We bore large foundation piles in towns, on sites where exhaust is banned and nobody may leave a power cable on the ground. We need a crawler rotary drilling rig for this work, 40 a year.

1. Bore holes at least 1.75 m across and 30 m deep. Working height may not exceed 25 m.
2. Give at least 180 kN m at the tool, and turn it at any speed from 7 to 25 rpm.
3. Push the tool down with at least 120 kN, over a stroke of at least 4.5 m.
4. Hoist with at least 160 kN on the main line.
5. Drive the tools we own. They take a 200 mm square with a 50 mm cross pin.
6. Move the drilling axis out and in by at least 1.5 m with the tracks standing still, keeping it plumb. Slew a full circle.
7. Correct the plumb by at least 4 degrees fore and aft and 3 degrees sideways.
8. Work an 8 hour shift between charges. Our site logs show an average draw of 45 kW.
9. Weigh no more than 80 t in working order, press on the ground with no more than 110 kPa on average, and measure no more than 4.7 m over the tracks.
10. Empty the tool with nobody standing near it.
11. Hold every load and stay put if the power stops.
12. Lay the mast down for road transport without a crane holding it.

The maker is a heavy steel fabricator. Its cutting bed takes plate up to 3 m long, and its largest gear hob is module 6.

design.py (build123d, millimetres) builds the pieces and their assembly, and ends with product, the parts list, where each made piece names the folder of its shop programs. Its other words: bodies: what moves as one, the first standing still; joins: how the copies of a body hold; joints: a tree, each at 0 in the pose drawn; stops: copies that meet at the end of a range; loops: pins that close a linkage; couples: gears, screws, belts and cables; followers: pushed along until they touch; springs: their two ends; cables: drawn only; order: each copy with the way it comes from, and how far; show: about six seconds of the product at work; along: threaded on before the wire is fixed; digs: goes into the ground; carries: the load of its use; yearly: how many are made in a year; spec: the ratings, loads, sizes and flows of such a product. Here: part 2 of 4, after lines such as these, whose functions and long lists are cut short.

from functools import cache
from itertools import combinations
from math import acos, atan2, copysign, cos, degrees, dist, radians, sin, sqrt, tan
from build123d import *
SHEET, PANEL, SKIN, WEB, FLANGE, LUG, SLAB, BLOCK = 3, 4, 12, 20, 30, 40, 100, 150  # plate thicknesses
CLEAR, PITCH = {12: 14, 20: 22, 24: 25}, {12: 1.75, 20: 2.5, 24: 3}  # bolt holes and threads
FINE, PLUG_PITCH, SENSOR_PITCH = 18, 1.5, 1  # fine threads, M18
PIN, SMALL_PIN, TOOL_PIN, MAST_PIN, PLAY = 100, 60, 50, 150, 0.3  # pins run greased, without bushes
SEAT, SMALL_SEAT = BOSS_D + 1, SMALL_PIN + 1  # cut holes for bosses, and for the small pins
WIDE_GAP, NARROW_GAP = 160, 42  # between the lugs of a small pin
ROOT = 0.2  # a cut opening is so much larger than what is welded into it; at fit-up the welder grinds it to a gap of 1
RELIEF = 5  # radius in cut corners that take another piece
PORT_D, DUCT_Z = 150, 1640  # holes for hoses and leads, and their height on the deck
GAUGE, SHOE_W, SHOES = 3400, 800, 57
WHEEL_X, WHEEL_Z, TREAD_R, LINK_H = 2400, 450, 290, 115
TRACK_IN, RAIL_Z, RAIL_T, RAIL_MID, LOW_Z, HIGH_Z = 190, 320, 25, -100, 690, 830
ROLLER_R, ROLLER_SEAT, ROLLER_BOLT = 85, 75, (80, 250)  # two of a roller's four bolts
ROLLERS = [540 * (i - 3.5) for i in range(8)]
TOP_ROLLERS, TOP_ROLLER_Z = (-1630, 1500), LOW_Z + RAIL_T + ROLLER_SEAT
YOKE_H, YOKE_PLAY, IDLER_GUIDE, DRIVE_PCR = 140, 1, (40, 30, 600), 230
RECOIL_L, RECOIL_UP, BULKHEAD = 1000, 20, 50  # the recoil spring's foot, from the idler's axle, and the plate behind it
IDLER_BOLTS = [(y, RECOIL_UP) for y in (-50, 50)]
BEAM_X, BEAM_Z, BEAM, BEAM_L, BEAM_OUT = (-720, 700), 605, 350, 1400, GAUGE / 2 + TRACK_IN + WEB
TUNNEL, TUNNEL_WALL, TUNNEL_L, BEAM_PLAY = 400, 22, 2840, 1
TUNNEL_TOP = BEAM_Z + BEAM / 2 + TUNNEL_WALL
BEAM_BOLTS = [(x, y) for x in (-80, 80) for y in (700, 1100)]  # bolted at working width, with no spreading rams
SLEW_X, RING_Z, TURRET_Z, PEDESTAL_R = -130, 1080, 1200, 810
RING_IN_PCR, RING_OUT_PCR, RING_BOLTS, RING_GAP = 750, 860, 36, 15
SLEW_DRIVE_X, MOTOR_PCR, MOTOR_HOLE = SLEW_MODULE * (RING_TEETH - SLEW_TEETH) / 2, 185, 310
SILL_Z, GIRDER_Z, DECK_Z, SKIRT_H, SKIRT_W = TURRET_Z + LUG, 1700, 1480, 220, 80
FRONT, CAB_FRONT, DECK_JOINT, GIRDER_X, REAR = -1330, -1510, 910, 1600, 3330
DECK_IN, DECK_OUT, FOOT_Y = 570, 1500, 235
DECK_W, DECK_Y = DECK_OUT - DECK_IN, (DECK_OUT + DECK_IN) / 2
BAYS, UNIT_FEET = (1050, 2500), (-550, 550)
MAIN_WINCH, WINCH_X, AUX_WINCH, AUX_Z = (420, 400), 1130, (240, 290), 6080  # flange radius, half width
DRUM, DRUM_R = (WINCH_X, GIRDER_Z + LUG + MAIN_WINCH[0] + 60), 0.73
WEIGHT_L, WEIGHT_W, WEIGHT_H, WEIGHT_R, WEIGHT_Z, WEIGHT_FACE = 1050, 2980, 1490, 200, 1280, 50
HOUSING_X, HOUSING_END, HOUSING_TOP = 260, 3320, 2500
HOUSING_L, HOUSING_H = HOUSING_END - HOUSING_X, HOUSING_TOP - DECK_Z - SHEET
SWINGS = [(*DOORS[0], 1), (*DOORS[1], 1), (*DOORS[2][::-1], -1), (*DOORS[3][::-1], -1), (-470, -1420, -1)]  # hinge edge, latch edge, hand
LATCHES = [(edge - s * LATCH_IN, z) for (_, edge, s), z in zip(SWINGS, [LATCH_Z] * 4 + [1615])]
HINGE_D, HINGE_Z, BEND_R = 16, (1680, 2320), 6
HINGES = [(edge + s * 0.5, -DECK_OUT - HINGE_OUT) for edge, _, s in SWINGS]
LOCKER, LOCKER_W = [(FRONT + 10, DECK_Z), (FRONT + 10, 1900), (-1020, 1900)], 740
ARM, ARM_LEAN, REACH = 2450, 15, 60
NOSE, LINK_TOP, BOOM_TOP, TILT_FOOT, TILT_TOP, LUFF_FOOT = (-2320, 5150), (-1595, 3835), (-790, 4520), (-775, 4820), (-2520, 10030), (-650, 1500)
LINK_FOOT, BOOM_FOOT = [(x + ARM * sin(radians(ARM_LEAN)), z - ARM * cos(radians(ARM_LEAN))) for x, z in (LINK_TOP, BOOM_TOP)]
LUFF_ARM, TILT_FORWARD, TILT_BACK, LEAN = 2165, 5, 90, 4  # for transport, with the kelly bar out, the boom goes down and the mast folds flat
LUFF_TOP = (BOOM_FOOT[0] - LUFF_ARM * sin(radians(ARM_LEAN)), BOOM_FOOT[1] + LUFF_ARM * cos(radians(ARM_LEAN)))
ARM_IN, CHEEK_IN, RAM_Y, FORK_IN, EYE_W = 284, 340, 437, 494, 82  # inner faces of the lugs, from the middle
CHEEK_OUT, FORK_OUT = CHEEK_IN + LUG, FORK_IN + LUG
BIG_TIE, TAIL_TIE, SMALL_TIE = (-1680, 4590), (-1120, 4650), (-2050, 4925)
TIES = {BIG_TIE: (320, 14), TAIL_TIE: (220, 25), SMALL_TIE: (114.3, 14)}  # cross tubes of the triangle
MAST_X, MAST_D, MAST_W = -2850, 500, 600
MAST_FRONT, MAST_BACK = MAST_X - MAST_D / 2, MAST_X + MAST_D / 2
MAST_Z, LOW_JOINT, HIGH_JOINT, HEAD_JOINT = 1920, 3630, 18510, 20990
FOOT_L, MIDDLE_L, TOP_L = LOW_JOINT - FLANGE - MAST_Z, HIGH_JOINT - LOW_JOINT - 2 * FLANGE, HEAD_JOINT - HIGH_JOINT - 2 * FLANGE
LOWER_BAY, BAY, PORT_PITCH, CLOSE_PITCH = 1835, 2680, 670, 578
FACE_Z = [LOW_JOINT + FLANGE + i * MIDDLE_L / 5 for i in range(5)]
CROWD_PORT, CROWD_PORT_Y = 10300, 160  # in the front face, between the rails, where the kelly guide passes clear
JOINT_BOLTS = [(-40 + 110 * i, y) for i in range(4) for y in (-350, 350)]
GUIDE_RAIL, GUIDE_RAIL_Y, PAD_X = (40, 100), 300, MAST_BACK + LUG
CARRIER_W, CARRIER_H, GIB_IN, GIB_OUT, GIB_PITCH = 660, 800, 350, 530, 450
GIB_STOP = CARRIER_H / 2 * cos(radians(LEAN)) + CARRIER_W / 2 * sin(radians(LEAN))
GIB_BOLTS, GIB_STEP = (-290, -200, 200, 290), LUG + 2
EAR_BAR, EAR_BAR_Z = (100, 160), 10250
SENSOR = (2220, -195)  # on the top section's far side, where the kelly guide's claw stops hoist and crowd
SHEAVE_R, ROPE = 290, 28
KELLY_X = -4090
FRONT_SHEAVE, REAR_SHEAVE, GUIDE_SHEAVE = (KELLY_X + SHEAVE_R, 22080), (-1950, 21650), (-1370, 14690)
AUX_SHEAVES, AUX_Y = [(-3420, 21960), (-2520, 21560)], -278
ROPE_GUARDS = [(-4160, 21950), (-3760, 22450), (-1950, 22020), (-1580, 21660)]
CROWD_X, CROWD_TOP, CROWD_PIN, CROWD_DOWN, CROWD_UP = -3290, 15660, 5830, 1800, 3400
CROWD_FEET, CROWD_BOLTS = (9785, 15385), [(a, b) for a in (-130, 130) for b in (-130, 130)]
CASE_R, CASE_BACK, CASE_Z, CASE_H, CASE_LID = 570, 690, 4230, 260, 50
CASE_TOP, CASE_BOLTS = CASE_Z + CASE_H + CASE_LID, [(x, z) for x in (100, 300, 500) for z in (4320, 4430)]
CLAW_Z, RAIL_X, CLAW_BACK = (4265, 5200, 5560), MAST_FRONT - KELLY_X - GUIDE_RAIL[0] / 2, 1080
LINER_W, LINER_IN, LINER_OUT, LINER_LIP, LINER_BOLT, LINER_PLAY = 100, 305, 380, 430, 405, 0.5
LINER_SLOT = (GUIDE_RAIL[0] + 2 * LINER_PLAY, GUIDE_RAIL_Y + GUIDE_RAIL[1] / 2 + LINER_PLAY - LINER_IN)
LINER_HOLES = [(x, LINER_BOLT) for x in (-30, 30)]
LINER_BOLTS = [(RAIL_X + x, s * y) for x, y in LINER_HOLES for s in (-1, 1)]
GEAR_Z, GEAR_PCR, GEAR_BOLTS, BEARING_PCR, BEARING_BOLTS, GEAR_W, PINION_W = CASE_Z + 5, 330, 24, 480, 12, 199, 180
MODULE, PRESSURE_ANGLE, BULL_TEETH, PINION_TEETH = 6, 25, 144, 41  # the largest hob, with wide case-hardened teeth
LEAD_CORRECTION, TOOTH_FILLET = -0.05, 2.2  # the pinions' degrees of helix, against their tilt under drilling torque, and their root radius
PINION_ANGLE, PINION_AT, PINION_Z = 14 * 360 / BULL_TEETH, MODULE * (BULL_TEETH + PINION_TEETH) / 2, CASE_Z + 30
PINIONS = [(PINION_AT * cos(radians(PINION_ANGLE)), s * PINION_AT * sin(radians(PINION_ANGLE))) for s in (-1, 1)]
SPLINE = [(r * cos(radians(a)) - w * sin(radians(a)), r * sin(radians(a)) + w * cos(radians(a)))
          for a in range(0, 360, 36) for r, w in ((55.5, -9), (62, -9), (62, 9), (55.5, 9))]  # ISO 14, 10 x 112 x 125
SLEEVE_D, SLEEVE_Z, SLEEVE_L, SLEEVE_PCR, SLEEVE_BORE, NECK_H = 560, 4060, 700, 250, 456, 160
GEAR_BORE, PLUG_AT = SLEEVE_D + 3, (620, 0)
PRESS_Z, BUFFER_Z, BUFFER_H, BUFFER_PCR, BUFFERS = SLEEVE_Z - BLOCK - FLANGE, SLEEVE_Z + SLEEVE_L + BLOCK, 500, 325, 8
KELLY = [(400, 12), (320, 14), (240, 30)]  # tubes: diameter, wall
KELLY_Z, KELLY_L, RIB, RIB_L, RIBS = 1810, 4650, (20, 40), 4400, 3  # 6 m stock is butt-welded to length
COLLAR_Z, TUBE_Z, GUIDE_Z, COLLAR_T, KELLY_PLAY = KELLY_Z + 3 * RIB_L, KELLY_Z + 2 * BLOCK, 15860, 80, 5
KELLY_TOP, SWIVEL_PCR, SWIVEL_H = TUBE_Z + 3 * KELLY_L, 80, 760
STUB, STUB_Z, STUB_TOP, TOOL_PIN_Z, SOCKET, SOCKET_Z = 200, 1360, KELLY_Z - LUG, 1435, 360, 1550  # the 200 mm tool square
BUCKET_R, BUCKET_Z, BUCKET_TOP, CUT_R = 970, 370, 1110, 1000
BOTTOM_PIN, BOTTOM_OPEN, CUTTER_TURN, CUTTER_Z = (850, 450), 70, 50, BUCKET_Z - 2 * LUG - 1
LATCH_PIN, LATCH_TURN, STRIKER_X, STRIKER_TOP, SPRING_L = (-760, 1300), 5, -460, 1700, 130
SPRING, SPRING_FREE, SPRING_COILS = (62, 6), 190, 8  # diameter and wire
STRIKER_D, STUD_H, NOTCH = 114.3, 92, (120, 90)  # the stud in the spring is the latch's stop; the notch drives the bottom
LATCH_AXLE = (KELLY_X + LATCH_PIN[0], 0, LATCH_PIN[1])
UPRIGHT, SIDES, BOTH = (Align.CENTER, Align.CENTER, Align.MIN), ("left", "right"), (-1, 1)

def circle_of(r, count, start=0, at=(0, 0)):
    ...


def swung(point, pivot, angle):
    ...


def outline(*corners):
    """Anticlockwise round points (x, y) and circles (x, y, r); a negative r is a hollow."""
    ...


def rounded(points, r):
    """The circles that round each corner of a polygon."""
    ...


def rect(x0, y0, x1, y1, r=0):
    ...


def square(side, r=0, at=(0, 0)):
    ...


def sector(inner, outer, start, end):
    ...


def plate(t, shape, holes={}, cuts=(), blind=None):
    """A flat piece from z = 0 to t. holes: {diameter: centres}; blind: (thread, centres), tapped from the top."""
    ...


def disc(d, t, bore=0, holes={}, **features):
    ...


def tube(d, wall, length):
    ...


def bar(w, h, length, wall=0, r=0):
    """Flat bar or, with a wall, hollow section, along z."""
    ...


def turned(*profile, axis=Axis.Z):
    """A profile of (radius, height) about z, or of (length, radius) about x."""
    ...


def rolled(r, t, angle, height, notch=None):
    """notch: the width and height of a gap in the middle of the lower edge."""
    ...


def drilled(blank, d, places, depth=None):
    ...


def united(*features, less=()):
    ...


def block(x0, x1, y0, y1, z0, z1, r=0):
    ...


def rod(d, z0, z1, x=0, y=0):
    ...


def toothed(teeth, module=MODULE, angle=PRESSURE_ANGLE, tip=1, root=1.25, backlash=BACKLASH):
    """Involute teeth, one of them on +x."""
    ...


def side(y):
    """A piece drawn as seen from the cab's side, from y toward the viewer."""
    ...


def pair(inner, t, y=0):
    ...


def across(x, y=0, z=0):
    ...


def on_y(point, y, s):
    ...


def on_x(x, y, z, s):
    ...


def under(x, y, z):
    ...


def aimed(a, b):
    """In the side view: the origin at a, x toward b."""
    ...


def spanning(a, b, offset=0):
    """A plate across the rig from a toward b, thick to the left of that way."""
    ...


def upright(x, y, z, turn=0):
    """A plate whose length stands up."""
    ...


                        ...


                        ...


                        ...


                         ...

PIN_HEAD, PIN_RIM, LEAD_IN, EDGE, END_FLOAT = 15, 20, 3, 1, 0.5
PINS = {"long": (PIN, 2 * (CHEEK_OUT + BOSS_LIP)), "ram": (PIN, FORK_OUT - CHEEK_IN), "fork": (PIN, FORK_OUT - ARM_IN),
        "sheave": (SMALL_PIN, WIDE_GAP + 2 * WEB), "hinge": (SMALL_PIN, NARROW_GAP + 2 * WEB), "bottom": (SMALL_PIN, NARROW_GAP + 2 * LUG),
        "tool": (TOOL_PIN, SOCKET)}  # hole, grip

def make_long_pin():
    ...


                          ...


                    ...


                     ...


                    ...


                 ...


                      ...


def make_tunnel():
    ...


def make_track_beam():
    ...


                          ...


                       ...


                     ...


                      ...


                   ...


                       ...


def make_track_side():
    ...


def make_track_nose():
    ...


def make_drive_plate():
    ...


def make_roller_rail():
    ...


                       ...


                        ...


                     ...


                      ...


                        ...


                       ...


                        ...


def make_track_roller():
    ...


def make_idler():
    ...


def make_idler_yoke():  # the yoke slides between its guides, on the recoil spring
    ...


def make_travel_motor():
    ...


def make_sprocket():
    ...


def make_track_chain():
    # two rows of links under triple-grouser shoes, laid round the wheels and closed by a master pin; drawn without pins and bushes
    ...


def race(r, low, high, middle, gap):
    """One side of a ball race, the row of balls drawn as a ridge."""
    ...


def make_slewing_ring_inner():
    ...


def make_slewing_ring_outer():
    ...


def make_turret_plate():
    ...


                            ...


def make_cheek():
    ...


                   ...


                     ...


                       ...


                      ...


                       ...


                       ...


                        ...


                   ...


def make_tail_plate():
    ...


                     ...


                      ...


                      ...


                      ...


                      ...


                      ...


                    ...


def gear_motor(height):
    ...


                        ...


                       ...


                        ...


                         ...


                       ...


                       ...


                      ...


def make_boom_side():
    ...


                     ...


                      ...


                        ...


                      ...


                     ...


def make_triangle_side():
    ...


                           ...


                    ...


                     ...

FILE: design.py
def make_small_tie(): return tube(*TIES[SMALL_TIE], 2 * CHEEK_OUT + 20)
def make_triangle_ear(): return plate(LUG, outline((*TAIL_TIE, 120), (*TILT_FOOT, 120)), {SEAT: [TILT_FOOT]})
def make_hose_hanger(): return bar(50, WEB, 2000)  # it keeps the hose loop off the link

def make_carrier_plate(): return plate(LUG, Rectangle(CARRIER_W, CARRIER_H), {SEAT + MAST_PIN - PIN: [(0, 0)]})
def make_carrier_lug(): return plate(LUG, outline((PAD_X + LUG + 1, NOSE[1] - 325), (*NOSE, 140), (PAD_X + LUG + 1, NOSE[1] + 325)), {SEAT: [NOSE]})


def make_gib():
    """Holds the carrier to the mast, and stops its lean."""
    section = outline((GIB_IN, GIB_STEP), (GIB_STOP, GIB_STEP), (GIB_STOP, 0), (GIB_OUT, 0), (GIB_OUT, SLAB), (GIB_IN, SLAB))
    return drilled(across(-CARRIER_W / 2) * plate(CARRIER_W, section), CLEAR[24], [(x, GIB_PITCH) for x in GIB_BOLTS])


# hydraulic cylinders, along x from the barrel's pin
PISTON, GLAND = 100, 150
LUFF_L, TILT_L = dist(LUFF_FOOT, LUFF_TOP), dist(TILT_FOOT, TILT_TOP)
LUFF_IN = LUFF_L - dist(LUFF_FOOT, swung(LUFF_TOP, BOOM_FOOT, REACH))
TILT_IN, TILT_OUT = TILT_L - dist(TILT_FOOT, swung(TILT_TOP, NOSE, -TILT_BACK)), dist(TILT_FOOT, swung(TILT_TOP, NOSE, TILT_FORWARD)) - TILT_L


def barrel(d, bore, ram_d, start, end, stroke):
    far, near = end - GLAND, end - GLAND - PISTON - stroke
    return turned((start, 0), (near, 0), (near, bore / 2), (far, bore / 2), (far, ram_d / 2 + 0.1), (end, ram_d / 2 + 0.1), (end, d / 2), (start, d / 2), axis=Axis.X)


def ram(bore, d, end, out, tip):
    x, r = end - GLAND - out, bore / 2 - 0.1
    return turned((x - PISTON, 0), (tip, 0), (tip, d / 2), (x, d / 2), (x, r), (x - PISTON, r), axis=Axis.X)


def eye(x, neck, r, w, d):
    return Pos(0, 0, -w / 2) * plate(w, outline((x, 0, r), (x + neck, 0, 45)), {d: [(x, 0)]})


def pipe(x0, x1, y): return united(on_x(0, y * 1.2, 0, 1) * rod(30, x0, x1), *[block(x - 50, x + 50, *sorted((y * 0.88, y * 1.5)), -40, 40) for x in (x0, x1)])
def make_luffing_barrel(): return united(barrel(185, 160, 100, 340, 1650, LUFF_IN), eye(0, 340, 105, EYE_W, PIN))
def make_luffing_rod(): return united(ram(160, 100, 1650, 0, LUFF_L - 130), eye(LUFF_L, -130, 105, EYE_W, PIN))
def make_ball(): return drilled(united(Sphere(75) & Box(200, 200, EYE_W)), PIN, [(0, 0)])


def make_mast_barrel():
    return united(barrel(190, 160, 110, 280, 3000, TILT_IN + TILT_OUT), eye(0, 280, 110, 60, PIN), pipe(340, 600, 95), less=[Sphere(75.2)])


def make_mast_rod():
    guard = turned((2800, 98), (TILT_L - 340, 98), (TILT_L - 340, 0), (TILT_L - 280, 0), (TILT_L - 280, 80), (TILT_L - 340, 105), (2800, 105), axis=Axis.X)
    return united(ram(160, 110, 3000, TILT_OUT, TILT_L - 280), guard, eye(TILT_L, -280, 110, 60, PIN), less=[Pos(TILT_L, 0) * Sphere(75.2)])


def make_crowd_barrel():
    stand = MAST_FRONT - LUG - CROWD_X
    foot = united(block(-180, 180, stand - FLANGE, stand, -170, 170), block(-90, 90, 78, stand, -70, 70))
    foot = drilled(foot, CLEAR[24], [on_y(p, stand, 1) for p in CROWD_BOLTS])
    return united(barrel(180, 150, 120, 0, 6110, CROWD_DOWN + CROWD_UP), pipe(300, 5800, -90), *[Pos(CROWD_TOP - z, 0) * foot for z in CROWD_FEET])


def make_crowd_rod():
    length = CROWD_TOP - CROWD_PIN
    return united(ram(150, 120, 6110, CROWD_DOWN, length - 110), eye(length, -110, 80, WIDE_GAP - 2, SMALL_PIN))


# ---------------------------------------------------------------- mast; its plates are butt-welded from 3 m lengths
def mast_side(length, first, pitch, count, holes={}):
    return plate(SKIN, rect(0, -MAST_D / 2, length, MAST_D / 2), {PORT_D: [(first + i * pitch, 0) for i in range(count)]} | holes)


def mast_face(length, holes={}): return plate(SKIN, rect(0, SKIN - MAST_W / 2, length, MAST_W / 2 - SKIN), holes)
def make_foot_side(): return mast_side(FOOT_L, 265, CLOSE_PITCH, 3)
def make_lower_side(): return mast_side(LOWER_BAY, 345, CLOSE_PITCH, 3)
def make_middle_side(): return mast_side(BAY, PORT_PITCH / 2, PORT_PITCH, 4)
def make_upper_side(): return mast_side(MIDDLE_L - LOWER_BAY - 4 * BAY, 215, CLOSE_PITCH, 4)
def make_top_side(): return mast_side(TOP_L, 395, CLOSE_PITCH, 4)
def make_sensor_side(): return mast_side(TOP_L, 395, CLOSE_PITCH, 4, {FINE: [SENSOR]})
def make_hoist_limit(): return united(rod(FINE, 0, 60), Pos(0, 0, SKIN) * plate(4, RegularPolygon(12, 6, major_radius=False)))
def make_foot_face(): return mast_face(FOOT_L)
def make_middle_face(): return mast_face(MIDDLE_L / 5)
def make_port_face(): return mast_face(MIDDLE_L / 5, {PORT_D: [(CROWD_PORT - FACE_Z[2], CROWD_PORT_Y)]})
def make_top_face(): return mast_face(TOP_L)
def make_foot_rail(): return bar(*GUIDE_RAIL, LOW_JOINT - MAST_Z)
def make_middle_rail(): return bar(*GUIDE_RAIL, (HIGH_JOINT - LOW_JOINT) / 3)
def make_top_rail(): return bar(*GUIDE_RAIL, HEAD_JOINT - HIGH_JOINT)
def make_diaphragm(): return plate(SKIN, Rectangle(MAST_D - 2 * SKIN, MAST_W - 2 * SKIN), {250: [(0, 0)]})


def mast_flange(hole, cuts):
    # the sections are bolted, with no folding hinge
    d, w = MAST_D / 2, MAST_W / 2
    return plate(FLANGE, outline((-d, -w), (-100, -w), (-100, -400), (370, -400), (370, 400), (-100, 400), (-100, w), (-d, w)), {hole: JOINT_BOLTS}, cuts)


def make_tapped_flange(): return mast_flange(24, [RectangleRounded(380, 480, 60)])
def make_plain_flange(): return mast_flange(CLEAR[24], [RectangleRounded(380, 480, 60)])
def make_head_base(): return mast_flange(CLEAR[24], [])
def make_flange_knee(): return plate(WEB, outline((0, 0), (0, -800), (30, -800), (120, -200), (120, 0)))
def make_foot_stay(): return bar(60, 40, 800, 4)
def gib_bolts(): return [(y, NOSE[1] + s * GIB_PITCH) for y in GIB_BOLTS for s in (-1, 1)]
def aux_bolts(): return [(y, AUX_Z + z) for z, y in winch_bolts(*AUX_WINCH)]
def make_mast_pad(): return plate(LUG, rect(-380, 4620, 380, 6460, 30), {24: gib_bolts() + aux_bolts(), MAST_PIN + ROOT - PLAY: [(0, NOSE[1])]})
def make_pad_gusset(): return plate(WEB, outline((0, 0), (0, 80), (-30, 80), (-165, 15), (-165, 0)))
def make_crowd_pad(): return plate(LUG, RectangleRounded(340, 360, 20), {24: CROWD_BOLTS})
def make_ear_pad(): return plate(LUG, rect(MAST_BACK - 140, TILT_TOP[1] - 30, MAST_BACK, EAR_BAR_Z + 250))
def make_ear_bar(): return bar(*EAR_BAR, 2 * FORK_OUT, r=RELIEF)


def make_mast_ear():
    window = Pos(MAST_BACK + EAR_BAR[0] / 2, EAR_BAR_Z) * RectangleRounded(EAR_BAR[0] + ROOT, EAR_BAR[1] + ROOT, RELIEF)
    return plate(LUG, outline((*TILT_TOP, 140), (-2550, 10330, 90), (-2690, 10600, 40), (-2770, 9930, 40)), {SEAT: [TILT_TOP]}, [window])


def make_guide_arm():
    x, z = GUIDE_SHEAVE
    return plate(WEB, outline((MAST_BACK, z - 340), (-2100, z - 120), (x, z, 110), (-2100, z + 150), (MAST_BACK, z - 20)), {SMALL_SEAT: [GUIDE_SHEAVE]})


def make_arm_web(): return plate(WEB, rect(0, -WIDE_GAP / 2, 520, WIDE_GAP / 2))
def make_head_web(): return plate(WEB, rect(60, -WIDE_GAP / 2, 880, WIDE_GAP / 2))
def make_rope_guard(): return disc(60, WIDE_GAP)


HEAD_FOOT = (MAST_FRONT + 20, HEAD_JOINT + FLANGE)


def make_head_side():
    a, b, c, d = [(*p, 35) for p in ROPE_GUARDS]
    shape = outline(HEAD_FOOT, (-2500, HEAD_FOOT[1]), (-2330, 21350), (-1950, 21530), d, (-1820, 21790, -50), c, (-2090, 21810, -60),
                    (-2760, 21960, -400), (-3620, 22200, -80), b, (-3920, 22220, -60), a, (-3830, 21940))
    return plate(WEB, shape, {SMALL_SEAT: [FRONT_SHEAVE, REAR_SHEAVE]})


def make_auxiliary_arm():
    shape = outline((-2950, HEAD_FOOT[1]), (-2520, HEAD_FOOT[1]), (*AUX_SHEAVES[1], 90), (-2800, 21900, -330), (*AUX_SHEAVES[0], 90))
    return plate(WEB, shape, {SMALL_SEAT: AUX_SHEAVES})

def sheave(r, hub, rope):
    rim, groove = r + rope + 2, r - rope / 2
    half = [(SMALL_PIN / 2, hub / 2), (r / 4, hub / 2), (r / 4, 10), (groove - 30, 10), (groove - 20, rope * 0.8), (rim, rope + 2), (rim, rope * 0.8), (r, rope / 2 + 1), (groove, rope / 4)]
    return drilled(turned(*[(a, -b) for a, b in half], *half[::-1]), r * 0.4, circle_of(r * 0.55, 6))


def make_sheave(): return sheave(SHEAVE_R, WIDE_GAP - 2, ROPE)
def make_small_sheave(): return sheave(170, NARROW_GAP - 2, 18)


# ---------------------------------------------------------------- rotary head; the gears run in fluid grease, and the case's bolted faces are set in liquid gasket
def claws(outer):
    """The corners of a plate's two hooks round the rails, from -y to +y."""
    hook = [(RAIL_X - LINER_W / 2, LINER_OUT), (RAIL_X + LINER_W / 2, LINER_OUT), (RAIL_X + LINER_W / 2, LINER_IN), (CLAW_BACK, LINER_IN), (CLAW_BACK, 450), (RAIL_X - 70, outer)]
    return [(x, -y) for x, y in hook[::-1]], hook


def claw_reliefs(): return [Pos(RAIL_X + a * LINER_W / 2, b * LINER_OUT) * Circle(RELIEF) for a in BOTH for b in BOTH]

def make_claw():
    left, right = claws(CASE_R)
    return plate(SLAB, outline((CASE_BACK, -CASE_R), *left, *right, (CASE_BACK, CASE_R)), cuts=claw_reliefs(), blind=(12, LINER_BOLTS))


def make_liner():
    body = united(block(-LINER_W / 2, LINER_W / 2, LINER_IN, LINER_OUT, -SLAB, 0), block(-LINER_W / 2, LINER_W / 2, LINER_IN, LINER_LIP, 0, SKIN),
                  less=[block(-LINER_SLOT[0] / 2, LINER_SLOT[0] / 2, LINER_IN, LINER_IN + LINER_SLOT[1], -SLAB, SKIN)])
    return drilled(body, CLEAR[12], LINER_HOLES)


def make_liner_strip(): return plate(PANEL, rect(-LINER_W / 2, LINER_OUT, LINER_W / 2, LINER_LIP, 5), {CLEAR[12]: LINER_HOLES})


def make_sledge_side():
    top = CLAW_Z[2] + SLAB
    shape = outline((10, CLAW_Z[0] + 60, 60), (880, CLAW_Z[0]), (880, 4480), (580, 4540), (580, 5050), (880, 5130), (880, 5350), (370, 5350), (350, CLAW_Z[2]),
                    (880, CLAW_Z[2]), (880, top), (320, top), (320, 5720), (200, 5720), (200, 5230), (-50, 4780))
    return plate(FLANGE, shape, {CLEAR[24]: CASE_BOLTS}, [outline(*rounded([(130, 4800), (450, 4800), (450, 5130), (350, 5130)], 35))])


def make_sledge_post(): return bar(180, 300, CLAW_Z[1] - CLAW_Z[0] - 2 * SLAB, SKIN)
def make_short_post(): return bar(180, 300, CLAW_Z[2] - CLAW_Z[1] - SLAB, SKIN)
def make_crowd_lug(): return plate(WEB, outline((CROWD_X - 95, CLAW_Z[2] + SLAB), (CROWD_X + 95, CLAW_Z[2] + SLAB), (CROWD_X, CROWD_PIN, 85)), {SMALL_SEAT: [(CROWD_X, CROWD_PIN)]})
def case_plan(): return outline((0, 0, CASE_R), (CASE_BACK, -CASE_R), (CASE_BACK, CASE_R))
def bearing_bolts(): return circle_of(BEARING_PCR, BEARING_BOLTS, 15)
def gear_bolts(): return circle_of(GEAR_PCR, GEAR_BOLTS)
def make_case_floor(): return plate(FLANGE, case_plan(), {880: [(0, 0)], 24: bearing_bolts(), FINE: [PLUG_AT]})
def make_case_top(): return plate(CASE_LID, case_plan(), {600: [(0, 0)], MOTOR_HOLE: PINIONS, 20: [p for at in PINIONS for p in motor_bolts(at)], FINE: [PLUG_AT]})
def make_case_nose(): return rolled(CASE_R, WEB, 180, CASE_H)
def make_case_side(): return plate(FLANGE, rect(0, CASE_Z, CASE_BACK, CASE_Z + CASE_H), {24: CASE_BOLTS})
def make_case_back(): return plate(WEB, rect(FLANGE - CASE_R, 0, CASE_R - FLANGE, CASE_H))
def make_case_neck(): return tube(660, SKIN, NECK_H)
def make_neck_cover(): return disc(670, WEB, SLEEVE_D + 5)
def make_v_ring(): return turned(*[(SLEEVE_D / 2 + r, z) for r, z in ((-0.5, 11), (4, 9), (13, -1), (15, 1), (8, 11), (14, 12), (14, 25), (-0.5, 25))])
def make_oil_plug(): return united(rod(FINE, -10.5, 0), rod(23, 0, 5.5), plate(12.5, RegularPolygon(8.5, 6, major_radius=False)))
def make_head_bearing_outer(): return drilled(turned(*race(420, -130, -30, -80, 0.1), (520, -30), (520, -130)), CLEAR[24], bearing_bolts())
def make_head_bearing_inner(): return drilled(turned((285, -120), *race(420, -120, 5, -80, 0), (285, 5)), 24, [(*p, 5) for p in gear_bolts()], 50)
def make_bull_gear(): return plate(GEAR_W, toothed(BULL_TEETH), {GEAR_BORE: [(0, 0)], CLEAR[24]: gear_bolts()})


def make_pinion():
    teeth = toothed(PINION_TEETH)
    roots = teeth.vertices().sort_by_distance((0, 0, 0))[:2 * PINION_TEETH]
    return plate(PINION_W, fillet(roots, TOOTH_FILLET), cuts=[outline(*SPLINE)])


def make_rotary_motor():
    spigot = CASE_TOP - PINION_Z - PINION_W - 5  # it holds the output bearing, just above the pinion
    return united(gear_motor(980), under(0, 0, 0) * disc(MOTOR_HOLE - 1, spigot, 152))


def make_motor_shaft():
    reach = CASE_TOP - PINION_Z
    spline = plate(PINION_W, offset(outline(*SPLINE), -0.05, kind=Kind.INTERSECTION))
    return drilled(united(motor_shaft(reach - PINION_W), Pos(0, 0, -reach) * spline), 20, [under(0, 0, -reach)], 45)


def drive_ring(d, tube_d, **features):
    """Its three notches take the ribs of the tube inside."""
    wide = RIB[1] + KELLY_PLAY
    notches = [Rot(0, 0, 360 * i / RIBS) * rect(0, -wide / 2, (tube_d + KELLY_PLAY) / 2 + RIB[0], wide / 2, 3) for i in range(RIBS)]
    return disc(d, BLOCK, tube_d + KELLY_PLAY, cuts=notches, **features)


def sleeve_bolts(): return circle_of(SLEEVE_PCR, 6, 30)
def make_sleeve(): return tube(SLEEVE_D, 25, SLEEVE_L)
def make_sleeve_flange(): return disc(740, FLANGE, SLEEVE_D + ROOT, {CLEAR[24]: gear_bolts()})
def make_sleeve_ring(): return drive_ring(SLEEVE_D, KELLY[0][0], blind=(20, sleeve_bolts()))
def make_pressure_plate(): return disc(1120, FLANGE, SLEEVE_BORE, {CLEAR[20]: sleeve_bolts()})
def make_pressure_collar(): return tube(760, SKIN, BLOCK)
def make_pressure_rib(): return plate(WEB, outline((380, 0), (545, 0), (545, 15), (380, 130)))
def make_buffer_base(): return disc(770, FLANGE, SLEEVE_BORE, {CLEAR[20]: sleeve_bolts(), 20: circle_of(BUFFER_PCR, BUFFERS)})
def make_buffer_top(): return disc(770, FLANGE, SLEEVE_BORE, {CLEAR[20]: circle_of(BUFFER_PCR, BUFFERS)})


def make_buffer():
    h = BUFFER_H
    return turned((0, -25), (10, -25), (10, 0), (55, 0), (55, 70), (42, 80), (42, h - 130), (55, h - 120), (55, h), (10, h), (10, h - 30), (0, h - 30))


# ---------------------------------------------------------------- kelly bar: plain ribs, thrust by friction
def make_outer_tube(): return tube(*KELLY[0], KELLY_L)
def make_middle_tube(): return tube(*KELLY[1], KELLY_L)
def make_inner_tube(): return tube(*KELLY[2], KELLY_L)
def make_kelly_rib(): return bar(*RIB, RIB_L)
def make_outer_ring(): return drive_ring(KELLY[0][0], KELLY[1][0])
def make_middle_ring(): return drive_ring(KELLY[1][0], KELLY[2][0])
def make_outer_collar(): return disc(580, COLLAR_T, KELLY[0][0] + ROOT)
def make_middle_collar(): return disc(KELLY[0][0] - 2 * KELLY[0][1] - KELLY_PLAY, LUG, KELLY[1][0] + ROOT)
def make_inner_collar(): return disc(KELLY[1][0] - 2 * KELLY[1][1] - KELLY_PLAY, LUG, KELLY[2][0] + ROOT)
def make_kelly_head(): return tube(500, SKIN, GUIDE_Z - COLLAR_Z - 2 * COLLAR_T)
def make_kelly_plug(): return disc(KELLY[2][0], TUBE_Z - STUB_TOP)
def make_kelly_cap(): return disc(KELLY[2][0] + 20, COLLAR_T, blind=(24, circle_of(SWIVEL_PCR, 4, 45)))
def make_kelly_flange(): return disc(400, LUG, KELLY[2][0] + ROOT)
def make_stub(): return drilled(bar(STUB, STUB, STUB_TOP - STUB_Z, r=20), TOOL_PIN, [on_y((0, TOOL_PIN_Z - STUB_Z), 0, 1)])


def make_kelly_guide():
    # it rides greased between two collars, without a bearing
    left, right = claws(450)
    shape = outline((0, 0, 300), *left, (RAIL_X - LINER_W / 2, -250), (560, -120, -100), (560, 120, -100), (RAIL_X - LINER_W / 2, 250), *right)
    return plate(SLAB, shape, {KELLY[0][0] + 3: [(0, 0)]}, claw_reliefs(), blind=(12, LINER_BOLTS))


def make_swivel():
    body = turned((0, 0), (110, 0), (110, 25), (50, 25), (50, 130), (65, 150), (65, 480), (40, 520), (40, SWIVEL_H - 80), (22, SWIVEL_H), (0, SWIVEL_H))
    return drilled(body, CLEAR[24], [(*p, 25) for p in circle_of(SWIVEL_PCR, 4, 45)], 25)


# ---------------------------------------------------------------- bucket
LID_Z, LID_HOLE, DRAIN_D, HOOK_Z, LEG_X, SLOT_X = BUCKET_TOP + WEB, 620, 25, 450, -830, -850
CHORD = BOTTOM_PIN[0] - (BOTTOM_PIN[1] - BUCKET_Z) * tan(radians(BOTTOM_OPEN / 2))
TEETH = [(-30 + 180 * (i % 2), 945 - 77 * i) for i in range(9)] + [(150, 945)]  # arm and radius: each cuts between the other arm's tracks


def make_bucket_shell(): return rolled(BUCKET_R, WEB, 120, BUCKET_TOP - BUCKET_Z)
def make_notched_shell(): return rolled(BUCKET_R, WEB, 120, BUCKET_TOP - BUCKET_Z, NOTCH)
def make_lid_stiffener(): return plate(LUG, rect(-715, BUCKET_TOP - 200, 715, BUCKET_TOP))
def make_hinge_sill(): return plate(WEB, Circle(BUCKET_R - WEB - 0.1) & rect(CHORD - 30, NARROW_GAP / 2 + LUG, CUT_R, CUT_R))
def make_bucket_top(): return plate(WEB, Circle(BUCKET_R) & rect(-CUT_R, 0, CUT_R, CUT_R), {220: [(0, LID_HOLE)]}, [rect(s * SLOT_X, -1, -s * 725, NARROW_GAP / 2) for s in (-1, 1)])
def make_bucket_rib(): return plate(LUG, outline((SOCKET / 2, LID_Z), (880, LID_Z), (880, 1240), (380, SOCKET_Z - LUG), (SOCKET / 2, SOCKET_Z - LUG)), {70: [(640, 1250)]})
def make_socket_post(): return drilled(tube(SOCKET, 25, STUB_Z - LID_Z), DRAIN_D, [on_y((0, 40), SOCKET / 2, 1)], 40)  # takes the torque down to the lid
def make_socket(): return drilled(plate(BLOCK, RegularPolygon(SOCKET / 2, 8, major_radius=False, rotation=22.5), cuts=[square(STUB + 3, 15)]), TOOL_PIN, [on_y((0, TOOL_PIN_Z - STUB_Z), 0, 1)])
def make_socket_cap(): return plate(LUG, Rot(0, 0, 45) * square(780, 60) & Rectangle(700, 700), cuts=[square(STUB + 3, 15)])
def make_latch_lug(): return plate(WEB, outline((-900, LID_Z), (-640, LID_Z), (*LATCH_PIN, 70)), {SMALL_SEAT: [LATCH_PIN]})
def make_shell_lug(): return plate(LUG, outline((*BOTTOM_PIN, 72), (948, 378), (948, 700), (920, 700)), {SMALL_SEAT: [BOTTOM_PIN]})
def make_spring_stud(): return disc(45, STUD_H)
def make_latch_spring(): return tube(*SPRING, SPRING_L)
def make_striker(): return tube(STRIKER_D, 14, STRIKER_TOP - LATCH_PIN[1] - 40)
def make_latch_handle_bar(): return disc(70, 200)


def make_latch_lever():
    x, z = LATCH_PIN
    low, top = LID_Z + SPRING_L, z + 40
    stop = [swung((STRIKER_X + dx, LID_Z + STUD_H), LATCH_PIN, LATCH_TURN) for dx in (-16, 6)]
    shape = outline((LEG_X, 395), (-775, 395), (-730, HOOK_Z - 8), (-730, HOOK_Z - 1), (-770, HOOK_Z - 1), (-770, 520), (-725, 1050), (-725, 1200), (-660, low),
                    (STRIKER_X - 12, low), *stop, (STRIKER_X + 12, low), (STRIKER_X + 60, low), (STRIKER_X + 60, top),
                    (-640, top), (-690, z + 70), (LEG_X, z + 70))
    return plate(LUG, shape, {SMALL_SEAT: [LATCH_PIN]})


def bottom_half(x0, x1, opening):
    return plate(LUG, Circle(BUCKET_R) & rect(x0, -CUT_R, x1, CUT_R), cuts=[Circle(SEAT / 2), sector(280, 760, opening, opening + 45)])


def make_hinge_half(): return bottom_half(0, CHORD, 15)
def make_latch_half(): return bottom_half(-CUT_R, 0, 195)
def make_bottom_lug(): return plate(LUG, outline((560, BUCKET_Z), (CHORD, BUCKET_Z), (*BOTTOM_PIN, 68), (560, BUCKET_Z + 30)), {SMALL_SEAT: [BOTTOM_PIN]})
def make_catch(): return plate(FLANGE, rect(-70, BUCKET_Z, 70, HOOK_Z + 45), cuts=[rect(-30, BUCKET_Z - 1, 30, HOOK_Z)])
def make_drive_dog(): return plate(FLANGE, outline((-58, 0), (58, 0), (58, 55), (28, 85), (-28, 85), (-58, 55)))
def make_cutter_stop(): return plate(LUG, sector(870, BUCKET_R, 120, 240 - CUTTER_TURN))
def make_cutter(): return plate(LUG, Circle(260) + sector(200, BUCKET_R, 60, 120) + sector(200, BUCKET_R, 240, 300), {PIN + ROOT - PLAY: [(0, 0)]})
def make_tooth(): return plate(50, outline((-130, 0), (-130, -25), (-20, -70), (120, -85), (122, -80), (10, 0)))  # chisel-pointed
def make_pilot(): return plate(LUG, outline((-255, 0), (-255, -25), (0, -140, 30), (255, -25), (255, 0), (70, 0), (70, -25), (-70, -25), (-70, 0)))


# ---------------------------------------------------------------- assembly, in the order of building
UP, DOWN, FORE, AFT, LEFT, RIGHT = (0, 0, 1), (0, 0, -1), (-1, 0, 0), (1, 0, 0), (0, -1, 0), (0, 1, 0)
OWN, OUT, RADIAL, WITH = "own axis", "outside", "own x", "with the piece before"
COPIES = []
shape_of = cache(lambda make: make())


def fit(units, make, places, way=OWN, travel=0, bodies=None, welded=False):
    """Copies of a piece, shared out evenly among the named units, and the way that each comes in."""
    name, units = make.__name__[5:].replace("_", " ").capitalize(), [units] if isinstance(units, str) else units
    for i, place in enumerate(places):
        solid, unit = place * shape_of(make), units[i * len(units) // len(places)]
        out = copysign(1, solid.center(CenterOf.BOUNDING_BOX).Y)
        ways = {OWN: tuple(place.z_axis.direction), OUT: (0, out, 0), RADIAL: tuple(place.x_axis.direction), WITH: COPIES[-len(places)]["name"] if way == WITH else 0}
        COPIES.append({"name": f"{name}-{sum(c['piece'] == name for c in COPIES) + 1}", "piece": name, "solid": solid, "unit": unit, "welded": welded,
                       "body": bodies[i * len(bodies) // len(places)] if bodies else GROUPS.get(unit, [unit])[0], "travel": travel,
                       "way": way(place) if callable(way) else ways.get(way, way)})
        yield solid


def weld(*arguments, **more):
    return fit(*arguments, **more, welded=True)


GROUPS = {  # built aside: body, the way it comes in, travel
    "centre frame": ("base", UP, 1000), "upper frame": ("upper", UP, 500), "tank": ("upper", UP, 2000), "cab": ("upper", UP, 2000),
    "left housing": ("upper", UP, 1500), "right housing": ("upper", UP, 1500), "counterweight": ("upper", AFT, 500),
    "boom weldment": ("boom", UP, 1000), "link weldment": ("link", FORE, 1000), "triangle weldment": ("triangle", UP, 1500),
    "carrier weldment": ("carrier", FORE, 600), "mast middle": ("mast", FORE, 1000), "mast foot": ("mast", FORE, 1000), "mast top": ("mast", UP, 500),
    "mast head": ("mast", UP, 500), "sledge weldment": ("sledge", DOWN, 3900), "gearcase": ("sledge", FORE, 1500), "drive sleeve": ("sleeve", DOWN, 1100),
    "left drive": ("sledge", UP, 1500), "right drive": ("sledge", UP, 1500), "pressure ring": ("sleeve", DOWN, 300),
    "outer bar": ("kelly", UP, 5400), "middle bar": ("middle kelly", UP, 14600), "inner bar": ("inner kelly", UP, 14600),
    "bucket": ("inner kelly", DOWN, 400), "bottom weldment": ("bottom", DOWN, 400),
    "lever": ("latch", (tan(radians(LATCH_TURN)), 0, 1), 1200, {"turn": {"at": LATCH_AXLE, "axis": RIGHT, "angle": LATCH_TURN}})}
DOOR_NAMES = ("first door", "second door", "third door", "vented door", "cab door")
GROUPS |= {f"{name} leaf": (name, [(-12 * s, 0, 0), (0, -300, 0)], 0) for name, (_, _, s) in zip(DOOR_NAMES, SWINGS)}


def sided(name): return [f"{s} {name}" for s in SIDES]
def bosses(points, face, s=1): return [on_y(p, k * face, k * s) for p in points for k in BOTH]
def pins(kind, points, y=0): return [on_y(p, y - PINS[kind][1] / 2, -1) for p in points]
def outer_pins(points): return [on_y(p, k * FORK_OUT, k) for p in points for k in BOTH]
def caps(kind, places, up=0): return [p * under(0, 0, -PINS[kind][1] - END_FLOAT - up) for p in places]


if __name__ == "__main__":
    TRACKS = [Pos(0, s * GAUGE / 2) for s in BOTH]
    SLEW, HEAD, BOOM, LINK = Pos(SLEW_X, 0), Pos(KELLY_X, 0), aimed(BOOM_FOOT, BOOM_TOP), aimed(LINK_FOOT, LINK_TOP)
    rollers = [t * Pos(RAIL_MID + x, 0, RAIL_Z - ROLLER_SEAT) for t in TRACKS for x in ROLLERS]
    top_rollers = [t * under(x, 0, TOP_ROLLER_Z) for t in TRACKS for x in TOP_ROLLERS]
    guides = [k * (YOKE_H + IDLER_GUIDE[1]) / 2 - play for k, play in ((-1, YOKE_PLAY), (1, 0))]
    bulkheads = [t * across(RECOIL_L - WHEEL_X, 0, WHEEL_Z) for t in TRACKS]
    drives = [on_y((WHEEL_X, WHEEL_Z), s * GAUGE / 2, s) for s in BOTH]
    bays = [Pos(x, s * DECK_Y, DECK_Z) for s in BOTH for x in BAYS]
    from_below = lambda place: ((0, 0, -60), (0, copysign(DECK_Y, place.position.Y) - place.position.Y, 0), (0, 0, -300))
    deck_bolts = lambda xs, s: [under(x, y, DECK_Z - SKIN) for x, y in feet(xs, s * DECK_Y)]
    sills = lambda xs, s: [Pos(x, 0, DECK_Z + WEB / 2) * side(s * DECK_Y + DECK_W / 2 - PANEL) for x in xs]

    halves = (HOUSING_X, HOUSING_X + HOUSING_L / 2)
    housing_ends = lambda s: [across(x, s * DECK_Y, DECK_Z) for x in (HOUSING_X, HOUSING_END - SHEET)]
    end_grommets = lambda s: [on_x(x, s * DECK_Y, DUCT_Z, k) for x, k in ((HOUSING_X, -1), (HOUSING_END, 1))]
    leaves, door_face = [f"{name} leaf" for name in DOOR_NAMES], side(-DECK_OUT)
    latches = [side(-DECK_OUT - SHEET) * Pos(*p) * Rot(0, 0, 90 - 90 * s) for p, (_, _, s) in zip(LATCHES, SWINGS)]

    hinges = lambda nose: [Location((*p, z), (0, 0, 45 + nose * s)) for p, (_, _, s) in zip(HINGES, SWINGS) for z in HINGE_Z]
    CAB_MID, WEIGHT = Pos(0, -DECK_Y), Pos(REAR, 0, WEIGHT_Z)
    weight_corners = [WEIGHT * Pos(WEIGHT_L - WEIGHT_R, s * (WEIGHT_W / 2 - WEIGHT_R)) * Rot(0, 0, 45 * s - 45) for s in BOTH]
    luffs, tilts = [[side(s * RAM_Y) * aimed(*ends) for s in BOTH] for ends in ((LUFF_FOOT, LUFF_TOP), (TILT_FOOT, TILT_TOP))]
    long_pins = pins("long", [BOOM_FOOT, LINK_FOOT, BOOM_TOP, LINK_TOP, NOSE])
    ram_pins, fork_pins = outer_pins([LUFF_FOOT, TILT_FOOT, TILT_TOP]), outer_pins([LUFF_TOP])
    sides_at = lambda zs: [upright(MAST_X, s * (MAST_W / 2 - SKIN), z, 90 * s) for z in zs for s in BOTH]
    backs_at = lambda zs: [upright(MAST_BACK - SKIN, 0, z) for z in zs]
    fronts_at = lambda zs: [upright(MAST_FRONT + SKIN, 0, z, 180) for z in zs]
    rails_at = lambda zs: [Pos(KELLY_X + RAIL_X, s * GUIDE_RAIL_Y, z) for z in zs for s in BOTH]
    joint_bolts = lambda z: [Pos(MAST_X + x, y, z + FLANGE) for x, y in JOINT_BOLTS]
    AUX = Plane((PAD_X, 0, AUX_Z), (0, 0, -1), AFT).location
    crowd = side(0) * aimed((CROWD_X, CROWD_TOP), (CROWD_X, CROWD_PIN))
    liners = lambda places, up=0: [c * Pos(RAIL_X, 0, SLAB + up) * Rot(0, 0, a) for c in places for a in (0, 180)]
    liner_bolts = lambda places: [c * Pos(*p, SLAB + SKIN + PANEL) for c in places for p in LINER_BOLTS]
    motors = [HEAD * Pos(*p, CASE_TOP) for p in PINIONS]
    shafts = [m * Rot(0, 0, s * PINION_ANGLE) for m, s in zip(motors, BOTH)]
    axial = lambda *zs: [HEAD * Pos(0, 0, z) for z in zs]
    claws_at = [HEAD * under(0, 0, CLAW_Z[0] + SLAB), *axial(CLAW_Z[0] + SLAB, *CLAW_Z[1:])]  # two back to back, beside the gears
    tubes = axial(*[TUBE_Z + i * KELLY_L for i in range(3)])
    ribs = lambda i: [HEAD * Rot(0, 0, 360 * k / RIBS) * Pos(KELLY[i][0] / 2 + RIB[0] / 2, 0, KELLY_Z + j * RIB_L) for k in range(RIBS) for j in range(3)]
    sheaves, crowd_pin = [FRONT_SHEAVE, REAR_SHEAVE, GUIDE_SHEAVE], pins("sheave", [(CROWD_X, CROWD_PIN)])
    sheave_pins, aux_pins = pins("sheave", sheaves), pins("hinge", AUX_SHEAVES, AUX_Y)
    latch_pin, bottom_pin, tool_pin = [pins(kind, [(KELLY_X + x, z)]) for kind, (x, z) in (("hinge", LATCH_PIN), ("bottom", BOTTOM_PIN), ("tool", (0, TOOL_PIN_Z)))]
    by_lid = lambda s, out: ((0, s * out, 0), (0, 0, 300), (-BOTTOM_PIN[0], s * (LID_HOLE - 25 - out), 0), (0, 0, 1100))
    assembly = Compound(children=[
        *weld("centre frame", make_tunnel, [side(TUNNEL_L / 2) * Pos(x, TUNNEL_TOP - TUNNEL / 2) for x in BEAM_X[:1]], UP),  # Tunnel
        *weld("centre frame", make_centre_web, pair(690, WEB), UP),  # Centre web
        *weld("centre frame", make_tunnel, [side(TUNNEL_L / 2) * Pos(x, TUNNEL_TOP - TUNNEL / 2) for x in BEAM_X[1:]], AFT),  # Tunnel
        *weld("centre frame", make_tunnel_collar, [on_y((x, BEAM_Z - BEAM_PLAY / 2), s * TUNNEL_L / 2, s) for s in BOTH for x in BEAM_X]),  # Tunnel collar
        *weld("centre frame", make_pedestal, [SLEW * Location((0, 0, TUNNEL_TOP), (0, 0, a)) for a in (0, 180)]),  # Pedestal
        *weld("centre frame", make_ring_seat, [SLEW * Location((0, 0, RING_Z - LUG), (0, 0, a)) for a in (90, 270)]),  # Ring seat
        *weld("base", make_track_beam, [Pos(x, 0, BEAM_Z) * Rot(0, 0, 90 - 90 * s) * side(BEAM_OUT) for s in BOTH for x in BEAM_X], OUT),  # Track beam
        *fit("base", make_bolt_m24x60, [Pos(x + a, s * b, TUNNEL_TOP) for s in BOTH for x in BEAM_X for a, b in BEAM_BOLTS]),  # Bolt m24x60
        *weld("base", make_track_side, [t * p for t, s in zip(TRACKS, BOTH) for p in pair(TRACK_IN, WEB)[::s]], OUT, 600),  # Track side
        *weld("base", make_track_nose, [t * p for t in TRACKS for p in pair(TRACK_IN, WEB)], UP),  # Track nose
        *weld("base", make_idler_guide, [t * across(-WHEEL_X - 160, s * (TRACK_IN - IDLER_GUIDE[0] / 2), WHEEL_Z + z) for t in TRACKS for s in BOTH for z in guides], FORE),  # Idler guide
        *weld("base", make_bulkhead, bulkheads, UP),  # Bulkhead
        *weld("base", make_drive_plate, [TRACKS[i] * pair(TRACK_IN, LUG)[1 - i] for i in (0, 1)], AFT),  # Drive plate
        *weld("base", make_track_tail, [TRACKS[i] * pair(TRACK_IN, WEB)[i] for i in (0, 1)], AFT),  # Track tail
        *weld("base", make_roller_rail, [t * Pos(RAIL_MID, 0) * Rot(0, 0, a) * across(-2100, ROLLER_BOLT[1] - 20, RAIL_Z + RAIL_T / 2) for t in TRACKS for a in (0, 180)], DOWN),  # Roller rail
        *weld("base", make_track_top, [t * Pos(0, 0, HIGH_Z) for t in TRACKS]),  # Track top
        *weld("base", make_roller_seat, [t * under(x, 0, LOW_Z + RAIL_T) for t in TRACKS for x in TOP_ROLLERS], UP),  # Roller seat
        *weld("base", make_beam_cover, [on_y((x, BEAM_Z), s * BEAM_OUT, s) for s in BOTH for x in BEAM_X]),  # Beam cover
        *weld("base", make_chain_guard, [on_y((RAIL_MID + ROLLERS[i], 0), 0, 1) * Rot(90, 0, 0) * TRACKS[k] * pair(ROLLER_BOLT[1] + 40, WEB)[k] for k in (0, 1) for i in (1, 6)], OUT),  # Chain guard
        *fit("base", make_track_roller, rollers, DOWN),  # Track roller
        *fit("base", make_track_roller, top_rollers, UP),  # Track roller
        *fit("base", make_bolt_m20x50, [r * under(*p, ROLLER_SEAT - 25) for r in rollers + top_rollers for p in roller_bolts()]),  # Bolt m20x50
        *fit("base", make_idler_yoke, [t * Pos(-WHEEL_X, 0, WHEEL_Z) for t in TRACKS], FORE, 1500),  # Idler yoke
        *fit(sided("idler"), make_idler, [t * side(0) * Pos(-WHEEL_X, WHEEL_Z) for t in TRACKS], WITH),  # Idler
        *fit("base", make_bolt_m24x80, [b * Pos(*p, BULKHEAD) for b in bulkheads for p in IDLER_BOLTS]),  # Bolt m24x80
        *fit("base", make_travel_motor, drives, OWN, 800),  # Travel motor
        *fit(sided("sprocket"), make_sprocket, drives, WITH),  # Sprocket
        *fit("base", make_bolt_m24x80, [d * under(*p, -TRACK_IN - LUG) for d in drives for p in circle_of(DRIVE_PCR, 8)]),  # Bolt m24x80
        *fit("base", make_track_chain, [t * side(0) for t in TRACKS], "threaded"),  # Track chain
        *fit("base", make_slewing_ring_inner, [SLEW * Pos(0, 0, RING_Z)]),  # Slewing ring inner
        *fit("upper", make_slewing_ring_outer, [SLEW * Pos(0, 0, RING_Z)], WITH),  # Slewing ring outer
        *fit("base", make_bolt_m24x130, [SLEW * Pos(*p, RING_Z + 90) for p in ring_bolts(RING_IN_PCR)]),  # Bolt m24x130

        *weld("upper frame", make_turret_plate, [SLEW * Pos(0, 0, TURRET_Z), SLEW * under(0, 0, SILL_Z)], UP),  # Turret plate
        *weld("upper frame", make_cheek, pair(CHEEK_IN, LUG), UP),  # Cheek
        *weld("upper frame", make_boss, bosses([LINK_FOOT, LUFF_FOOT, BOOM_FOOT], CHEEK_OUT)),  # Boss
        *weld("upper frame", make_luff_lug, pair(FORK_IN, LUG), UP),  # Luff lug
        *weld("upper frame", make_boss, bosses([LUFF_FOOT], FORK_IN, -1), OWN, 50),  # Boss
        *weld("upper frame", make_girder, pair(CHEEK_IN, LUG), UP),  # Girder
        *weld("upper frame", make_tail_plate, [across(REAR - LUG)]),  # Tail plate
        *weld("upper frame", make_winch_seat, [Pos(WINCH_X, 0, GIRDER_Z)]),  # Winch seat
        *weld("upper frame", make_outrigger, [on_y((x, DECK_Z - SKIN - SKIRT_H / 2), s * CHEEK_OUT, s) for s in BOTH for x in (FRONT + SKIRT_W / 2, 200, 1790)], UP),  # Outrigger
        *weld("upper frame", make_left_skirt, [across(CAB_FRONT, SKIRT_W / 2 - DECK_OUT, DECK_Z - SKIN - SKIRT_H / 2)], OUT),  # Left skirt
        *weld("upper frame", make_right_skirt, [across(FRONT, DECK_OUT - SKIRT_W / 2, DECK_Z - SKIN - SKIRT_H / 2)], OUT),  # Right skirt
        *weld("upper frame", make_cab_bearer, [on_y((CAB_FRONT + SKIRT_W / 2, DECK_Z - SKIN - SKIRT_H / 2), -DECK_IN, -1)], FORE),  # Cab bearer
        *weld("upper frame", make_cab_deck, [Pos(0, -DECK_Y, DECK_Z - SKIN)]),  # Cab deck
        *weld("upper frame", make_tank_deck, [Pos(0, DECK_Y, DECK_Z - SKIN)]),  # Tank deck
        *weld("upper frame", make_rear_deck, [Pos(0, s * DECK_Y, DECK_Z - SKIN) for s in BOTH]),  # Rear deck
        *weld("upper frame", make_step_side, [side(DECK_OUT - 10), side(DECK_OUT - 10 - LOCKER_W + SHEET)], UP),  # Step side
        *weld("upper frame", make_step_skin, [side(DECK_OUT - 10)], UP),  # Step skin
        *weld("upper frame", make_footboard, [Pos(0, -DECK_OUT, 1262)], LEFT),  # Footboard
        *weld("upper frame", make_stirrup, [on_y(p, -DECK_OUT, -1) for p in ((-30, 1310), (1390, 1410))]),  # Stirrup
        *fit("upper", make_bolt_m24x130, [SLEW * under(*p, RING_Z + RING_GAP) for p in ring_bolts(RING_OUT_PCR)], OWN, 140),  # Bolt m24x130
        *fit("upper", make_slew_drive, [SLEW * Pos(SLEW_DRIVE_X, 0, SILL_Z)], UP, 400),  # Slew drive
        *fit("slew pinion", make_slew_pinion, [SLEW * Pos(SLEW_DRIVE_X, 0, SILL_Z)], WITH),  # Slew pinion
        *fit("upper", make_centre_joint, [SLEW * Pos(0, 0, SILL_Z)]),  # Centre joint
        *fit("upper", make_bolt_m20x50, [SLEW * Pos(*p, SILL_Z + 20) for p in motor_bolts((SLEW_DRIVE_X, 0)) + [(0, -150), (0, 150)]]),  # Bolt m20x50
        *fit("upper", make_main_winch, [Pos(WINCH_X, 0, GIRDER_Z + LUG)]),  # Main winch
        *fit("main drum", make_main_drum, [side(0) * Pos(*DRUM)], WITH),  # Main drum
        *fit("upper", make_bolt_m24x60, [Pos(WINCH_X + x, y, GIRDER_Z + LUG + FLANGE) for x, y in winch_bolts(*MAIN_WINCH)]),  # Bolt m24x60

        *weld("boom weldment", make_boom_side, [pair(ARM_IN, LUG)[0] * BOOM], OUT),  # Boom side
        *weld("boom weldment", make_boom_web, [spanning(BOOM_FOOT, BOOM_TOP, y) for y in (100, -120)], RIGHT),  # Boom web
        *weld("boom weldment", make_boom_side, [pair(ARM_IN, LUG)[1] * BOOM], OUT),  # Boom side
        *weld("boom weldment", make_boss, bosses([BOOM_FOOT, BOOM_TOP], ARM_IN + LUG)),  # Boss
        *weld("boom weldment", make_long_boss, bosses([LUFF_TOP], ARM_IN + LUG)),  # Long boss
        *weld("boom weldment", make_fork_bridge, [spanning(BOOM_FOOT, BOOM_TOP, -140 - LUG)], AFT),  # Fork bridge
        *weld("boom weldment", make_boom_fork, [p * BOOM for p in pair(FORK_IN, LUG)], OUT),  # Boom fork
        *weld("boom weldment", make_boss, bosses([LUFF_TOP], FORK_IN, -1), OWN, 50),  # Boss
        *fit("upper", make_long_pin, long_pins[:1]),  # Long pin
        *fit(sided("luffing barrel"), make_luffing_barrel, luffs, ((-400, 0, 0), (0, 0, 2500))),  # Luffing barrel
        *fit(sided("luffing rod"), make_luffing_rod, luffs, WITH),  # Luffing rod
        *fit("boom", make_fork_pin, fork_pins),  # Fork pin
        *fit("upper", make_ram_pin, ram_pins[:2]),  # Ram pin
        *fit(["boom", "upper"], make_pin_cap, caps("fork", fork_pins) + caps("ram", ram_pins[:2])),  # Pin cap
        *fit(["boom", "upper"], make_bolt_m20x50, caps("fork", fork_pins, SKIN) + caps("ram", ram_pins[:2], SKIN)),  # Bolt m20x50
        *weld("link weldment", make_link_side, [pair(ARM_IN, LUG)[0] * LINK], OUT),  # Link side
        *weld("link weldment", make_link_web, [spanning(LINK_FOOT, LINK_TOP, y) for y in (75, -95)], RIGHT),  # Link web
        *weld("link weldment", make_link_side, [pair(ARM_IN, LUG)[1] * LINK], OUT),  # Link side
        *weld("link weldment", make_boss, bosses([LINK_FOOT, LINK_TOP], ARM_IN + LUG)),  # Boss
        *fit("upper", make_long_pin, long_pins[1:2], OWN, 960),  # Long pin
        *fit("upper", make_pin_cap, caps("long", long_pins[:2]), OWN, 50),  # Pin cap
        *fit("upper", make_bolt_m20x50, caps("long", long_pins[:2], SKIN), OWN, 55),  # Bolt m20x50
        *fit("upper", make_grease_nipple, [p * Pos(0, 0, PIN_HEAD) for p in long_pins[:2]]),  # Grease nipple
        *weld("triangle weldment", make_triangle_side, pair(CHEEK_IN, LUG)[:1], OUT),  # Triangle side
        *weld("triangle weldment", make_triangle_front, [spanning(NOSE, LINK_TOP, -130)], RIGHT),  # Triangle front
        *weld("triangle weldment", make_triangle_side, pair(CHEEK_IN, LUG)[1:], OUT),  # Triangle side
        *weld("triangle weldment", make_big_tie, [on_y(BIG_TIE, -CHEEK_OUT - 10, 1)]),  # Big tie
        *weld("triangle weldment", make_small_tie, [on_y(SMALL_TIE, -CHEEK_OUT - 10, 1)]),  # Small tie
        *weld("triangle weldment", make_tail_tie, [on_y(TAIL_TIE, -FORK_IN, 1)]),  # Tail tie
        *weld("triangle weldment", make_boss, bosses([NOSE, LINK_TOP, BOOM_TOP, TILT_FOOT], CHEEK_OUT)),  # Boss
        *weld("triangle weldment", make_triangle_ear, pair(FORK_IN, LUG), OUT),  # Triangle ear
        *weld("triangle weldment", make_boss, bosses([TILT_FOOT], FORK_IN, -1), OWN, 50),  # Boss
        *weld("triangle weldment", make_hose_hanger, [Pos(-1740, CHEEK_OUT + WEB / 2, 2050)], RIGHT),  # Hose hanger
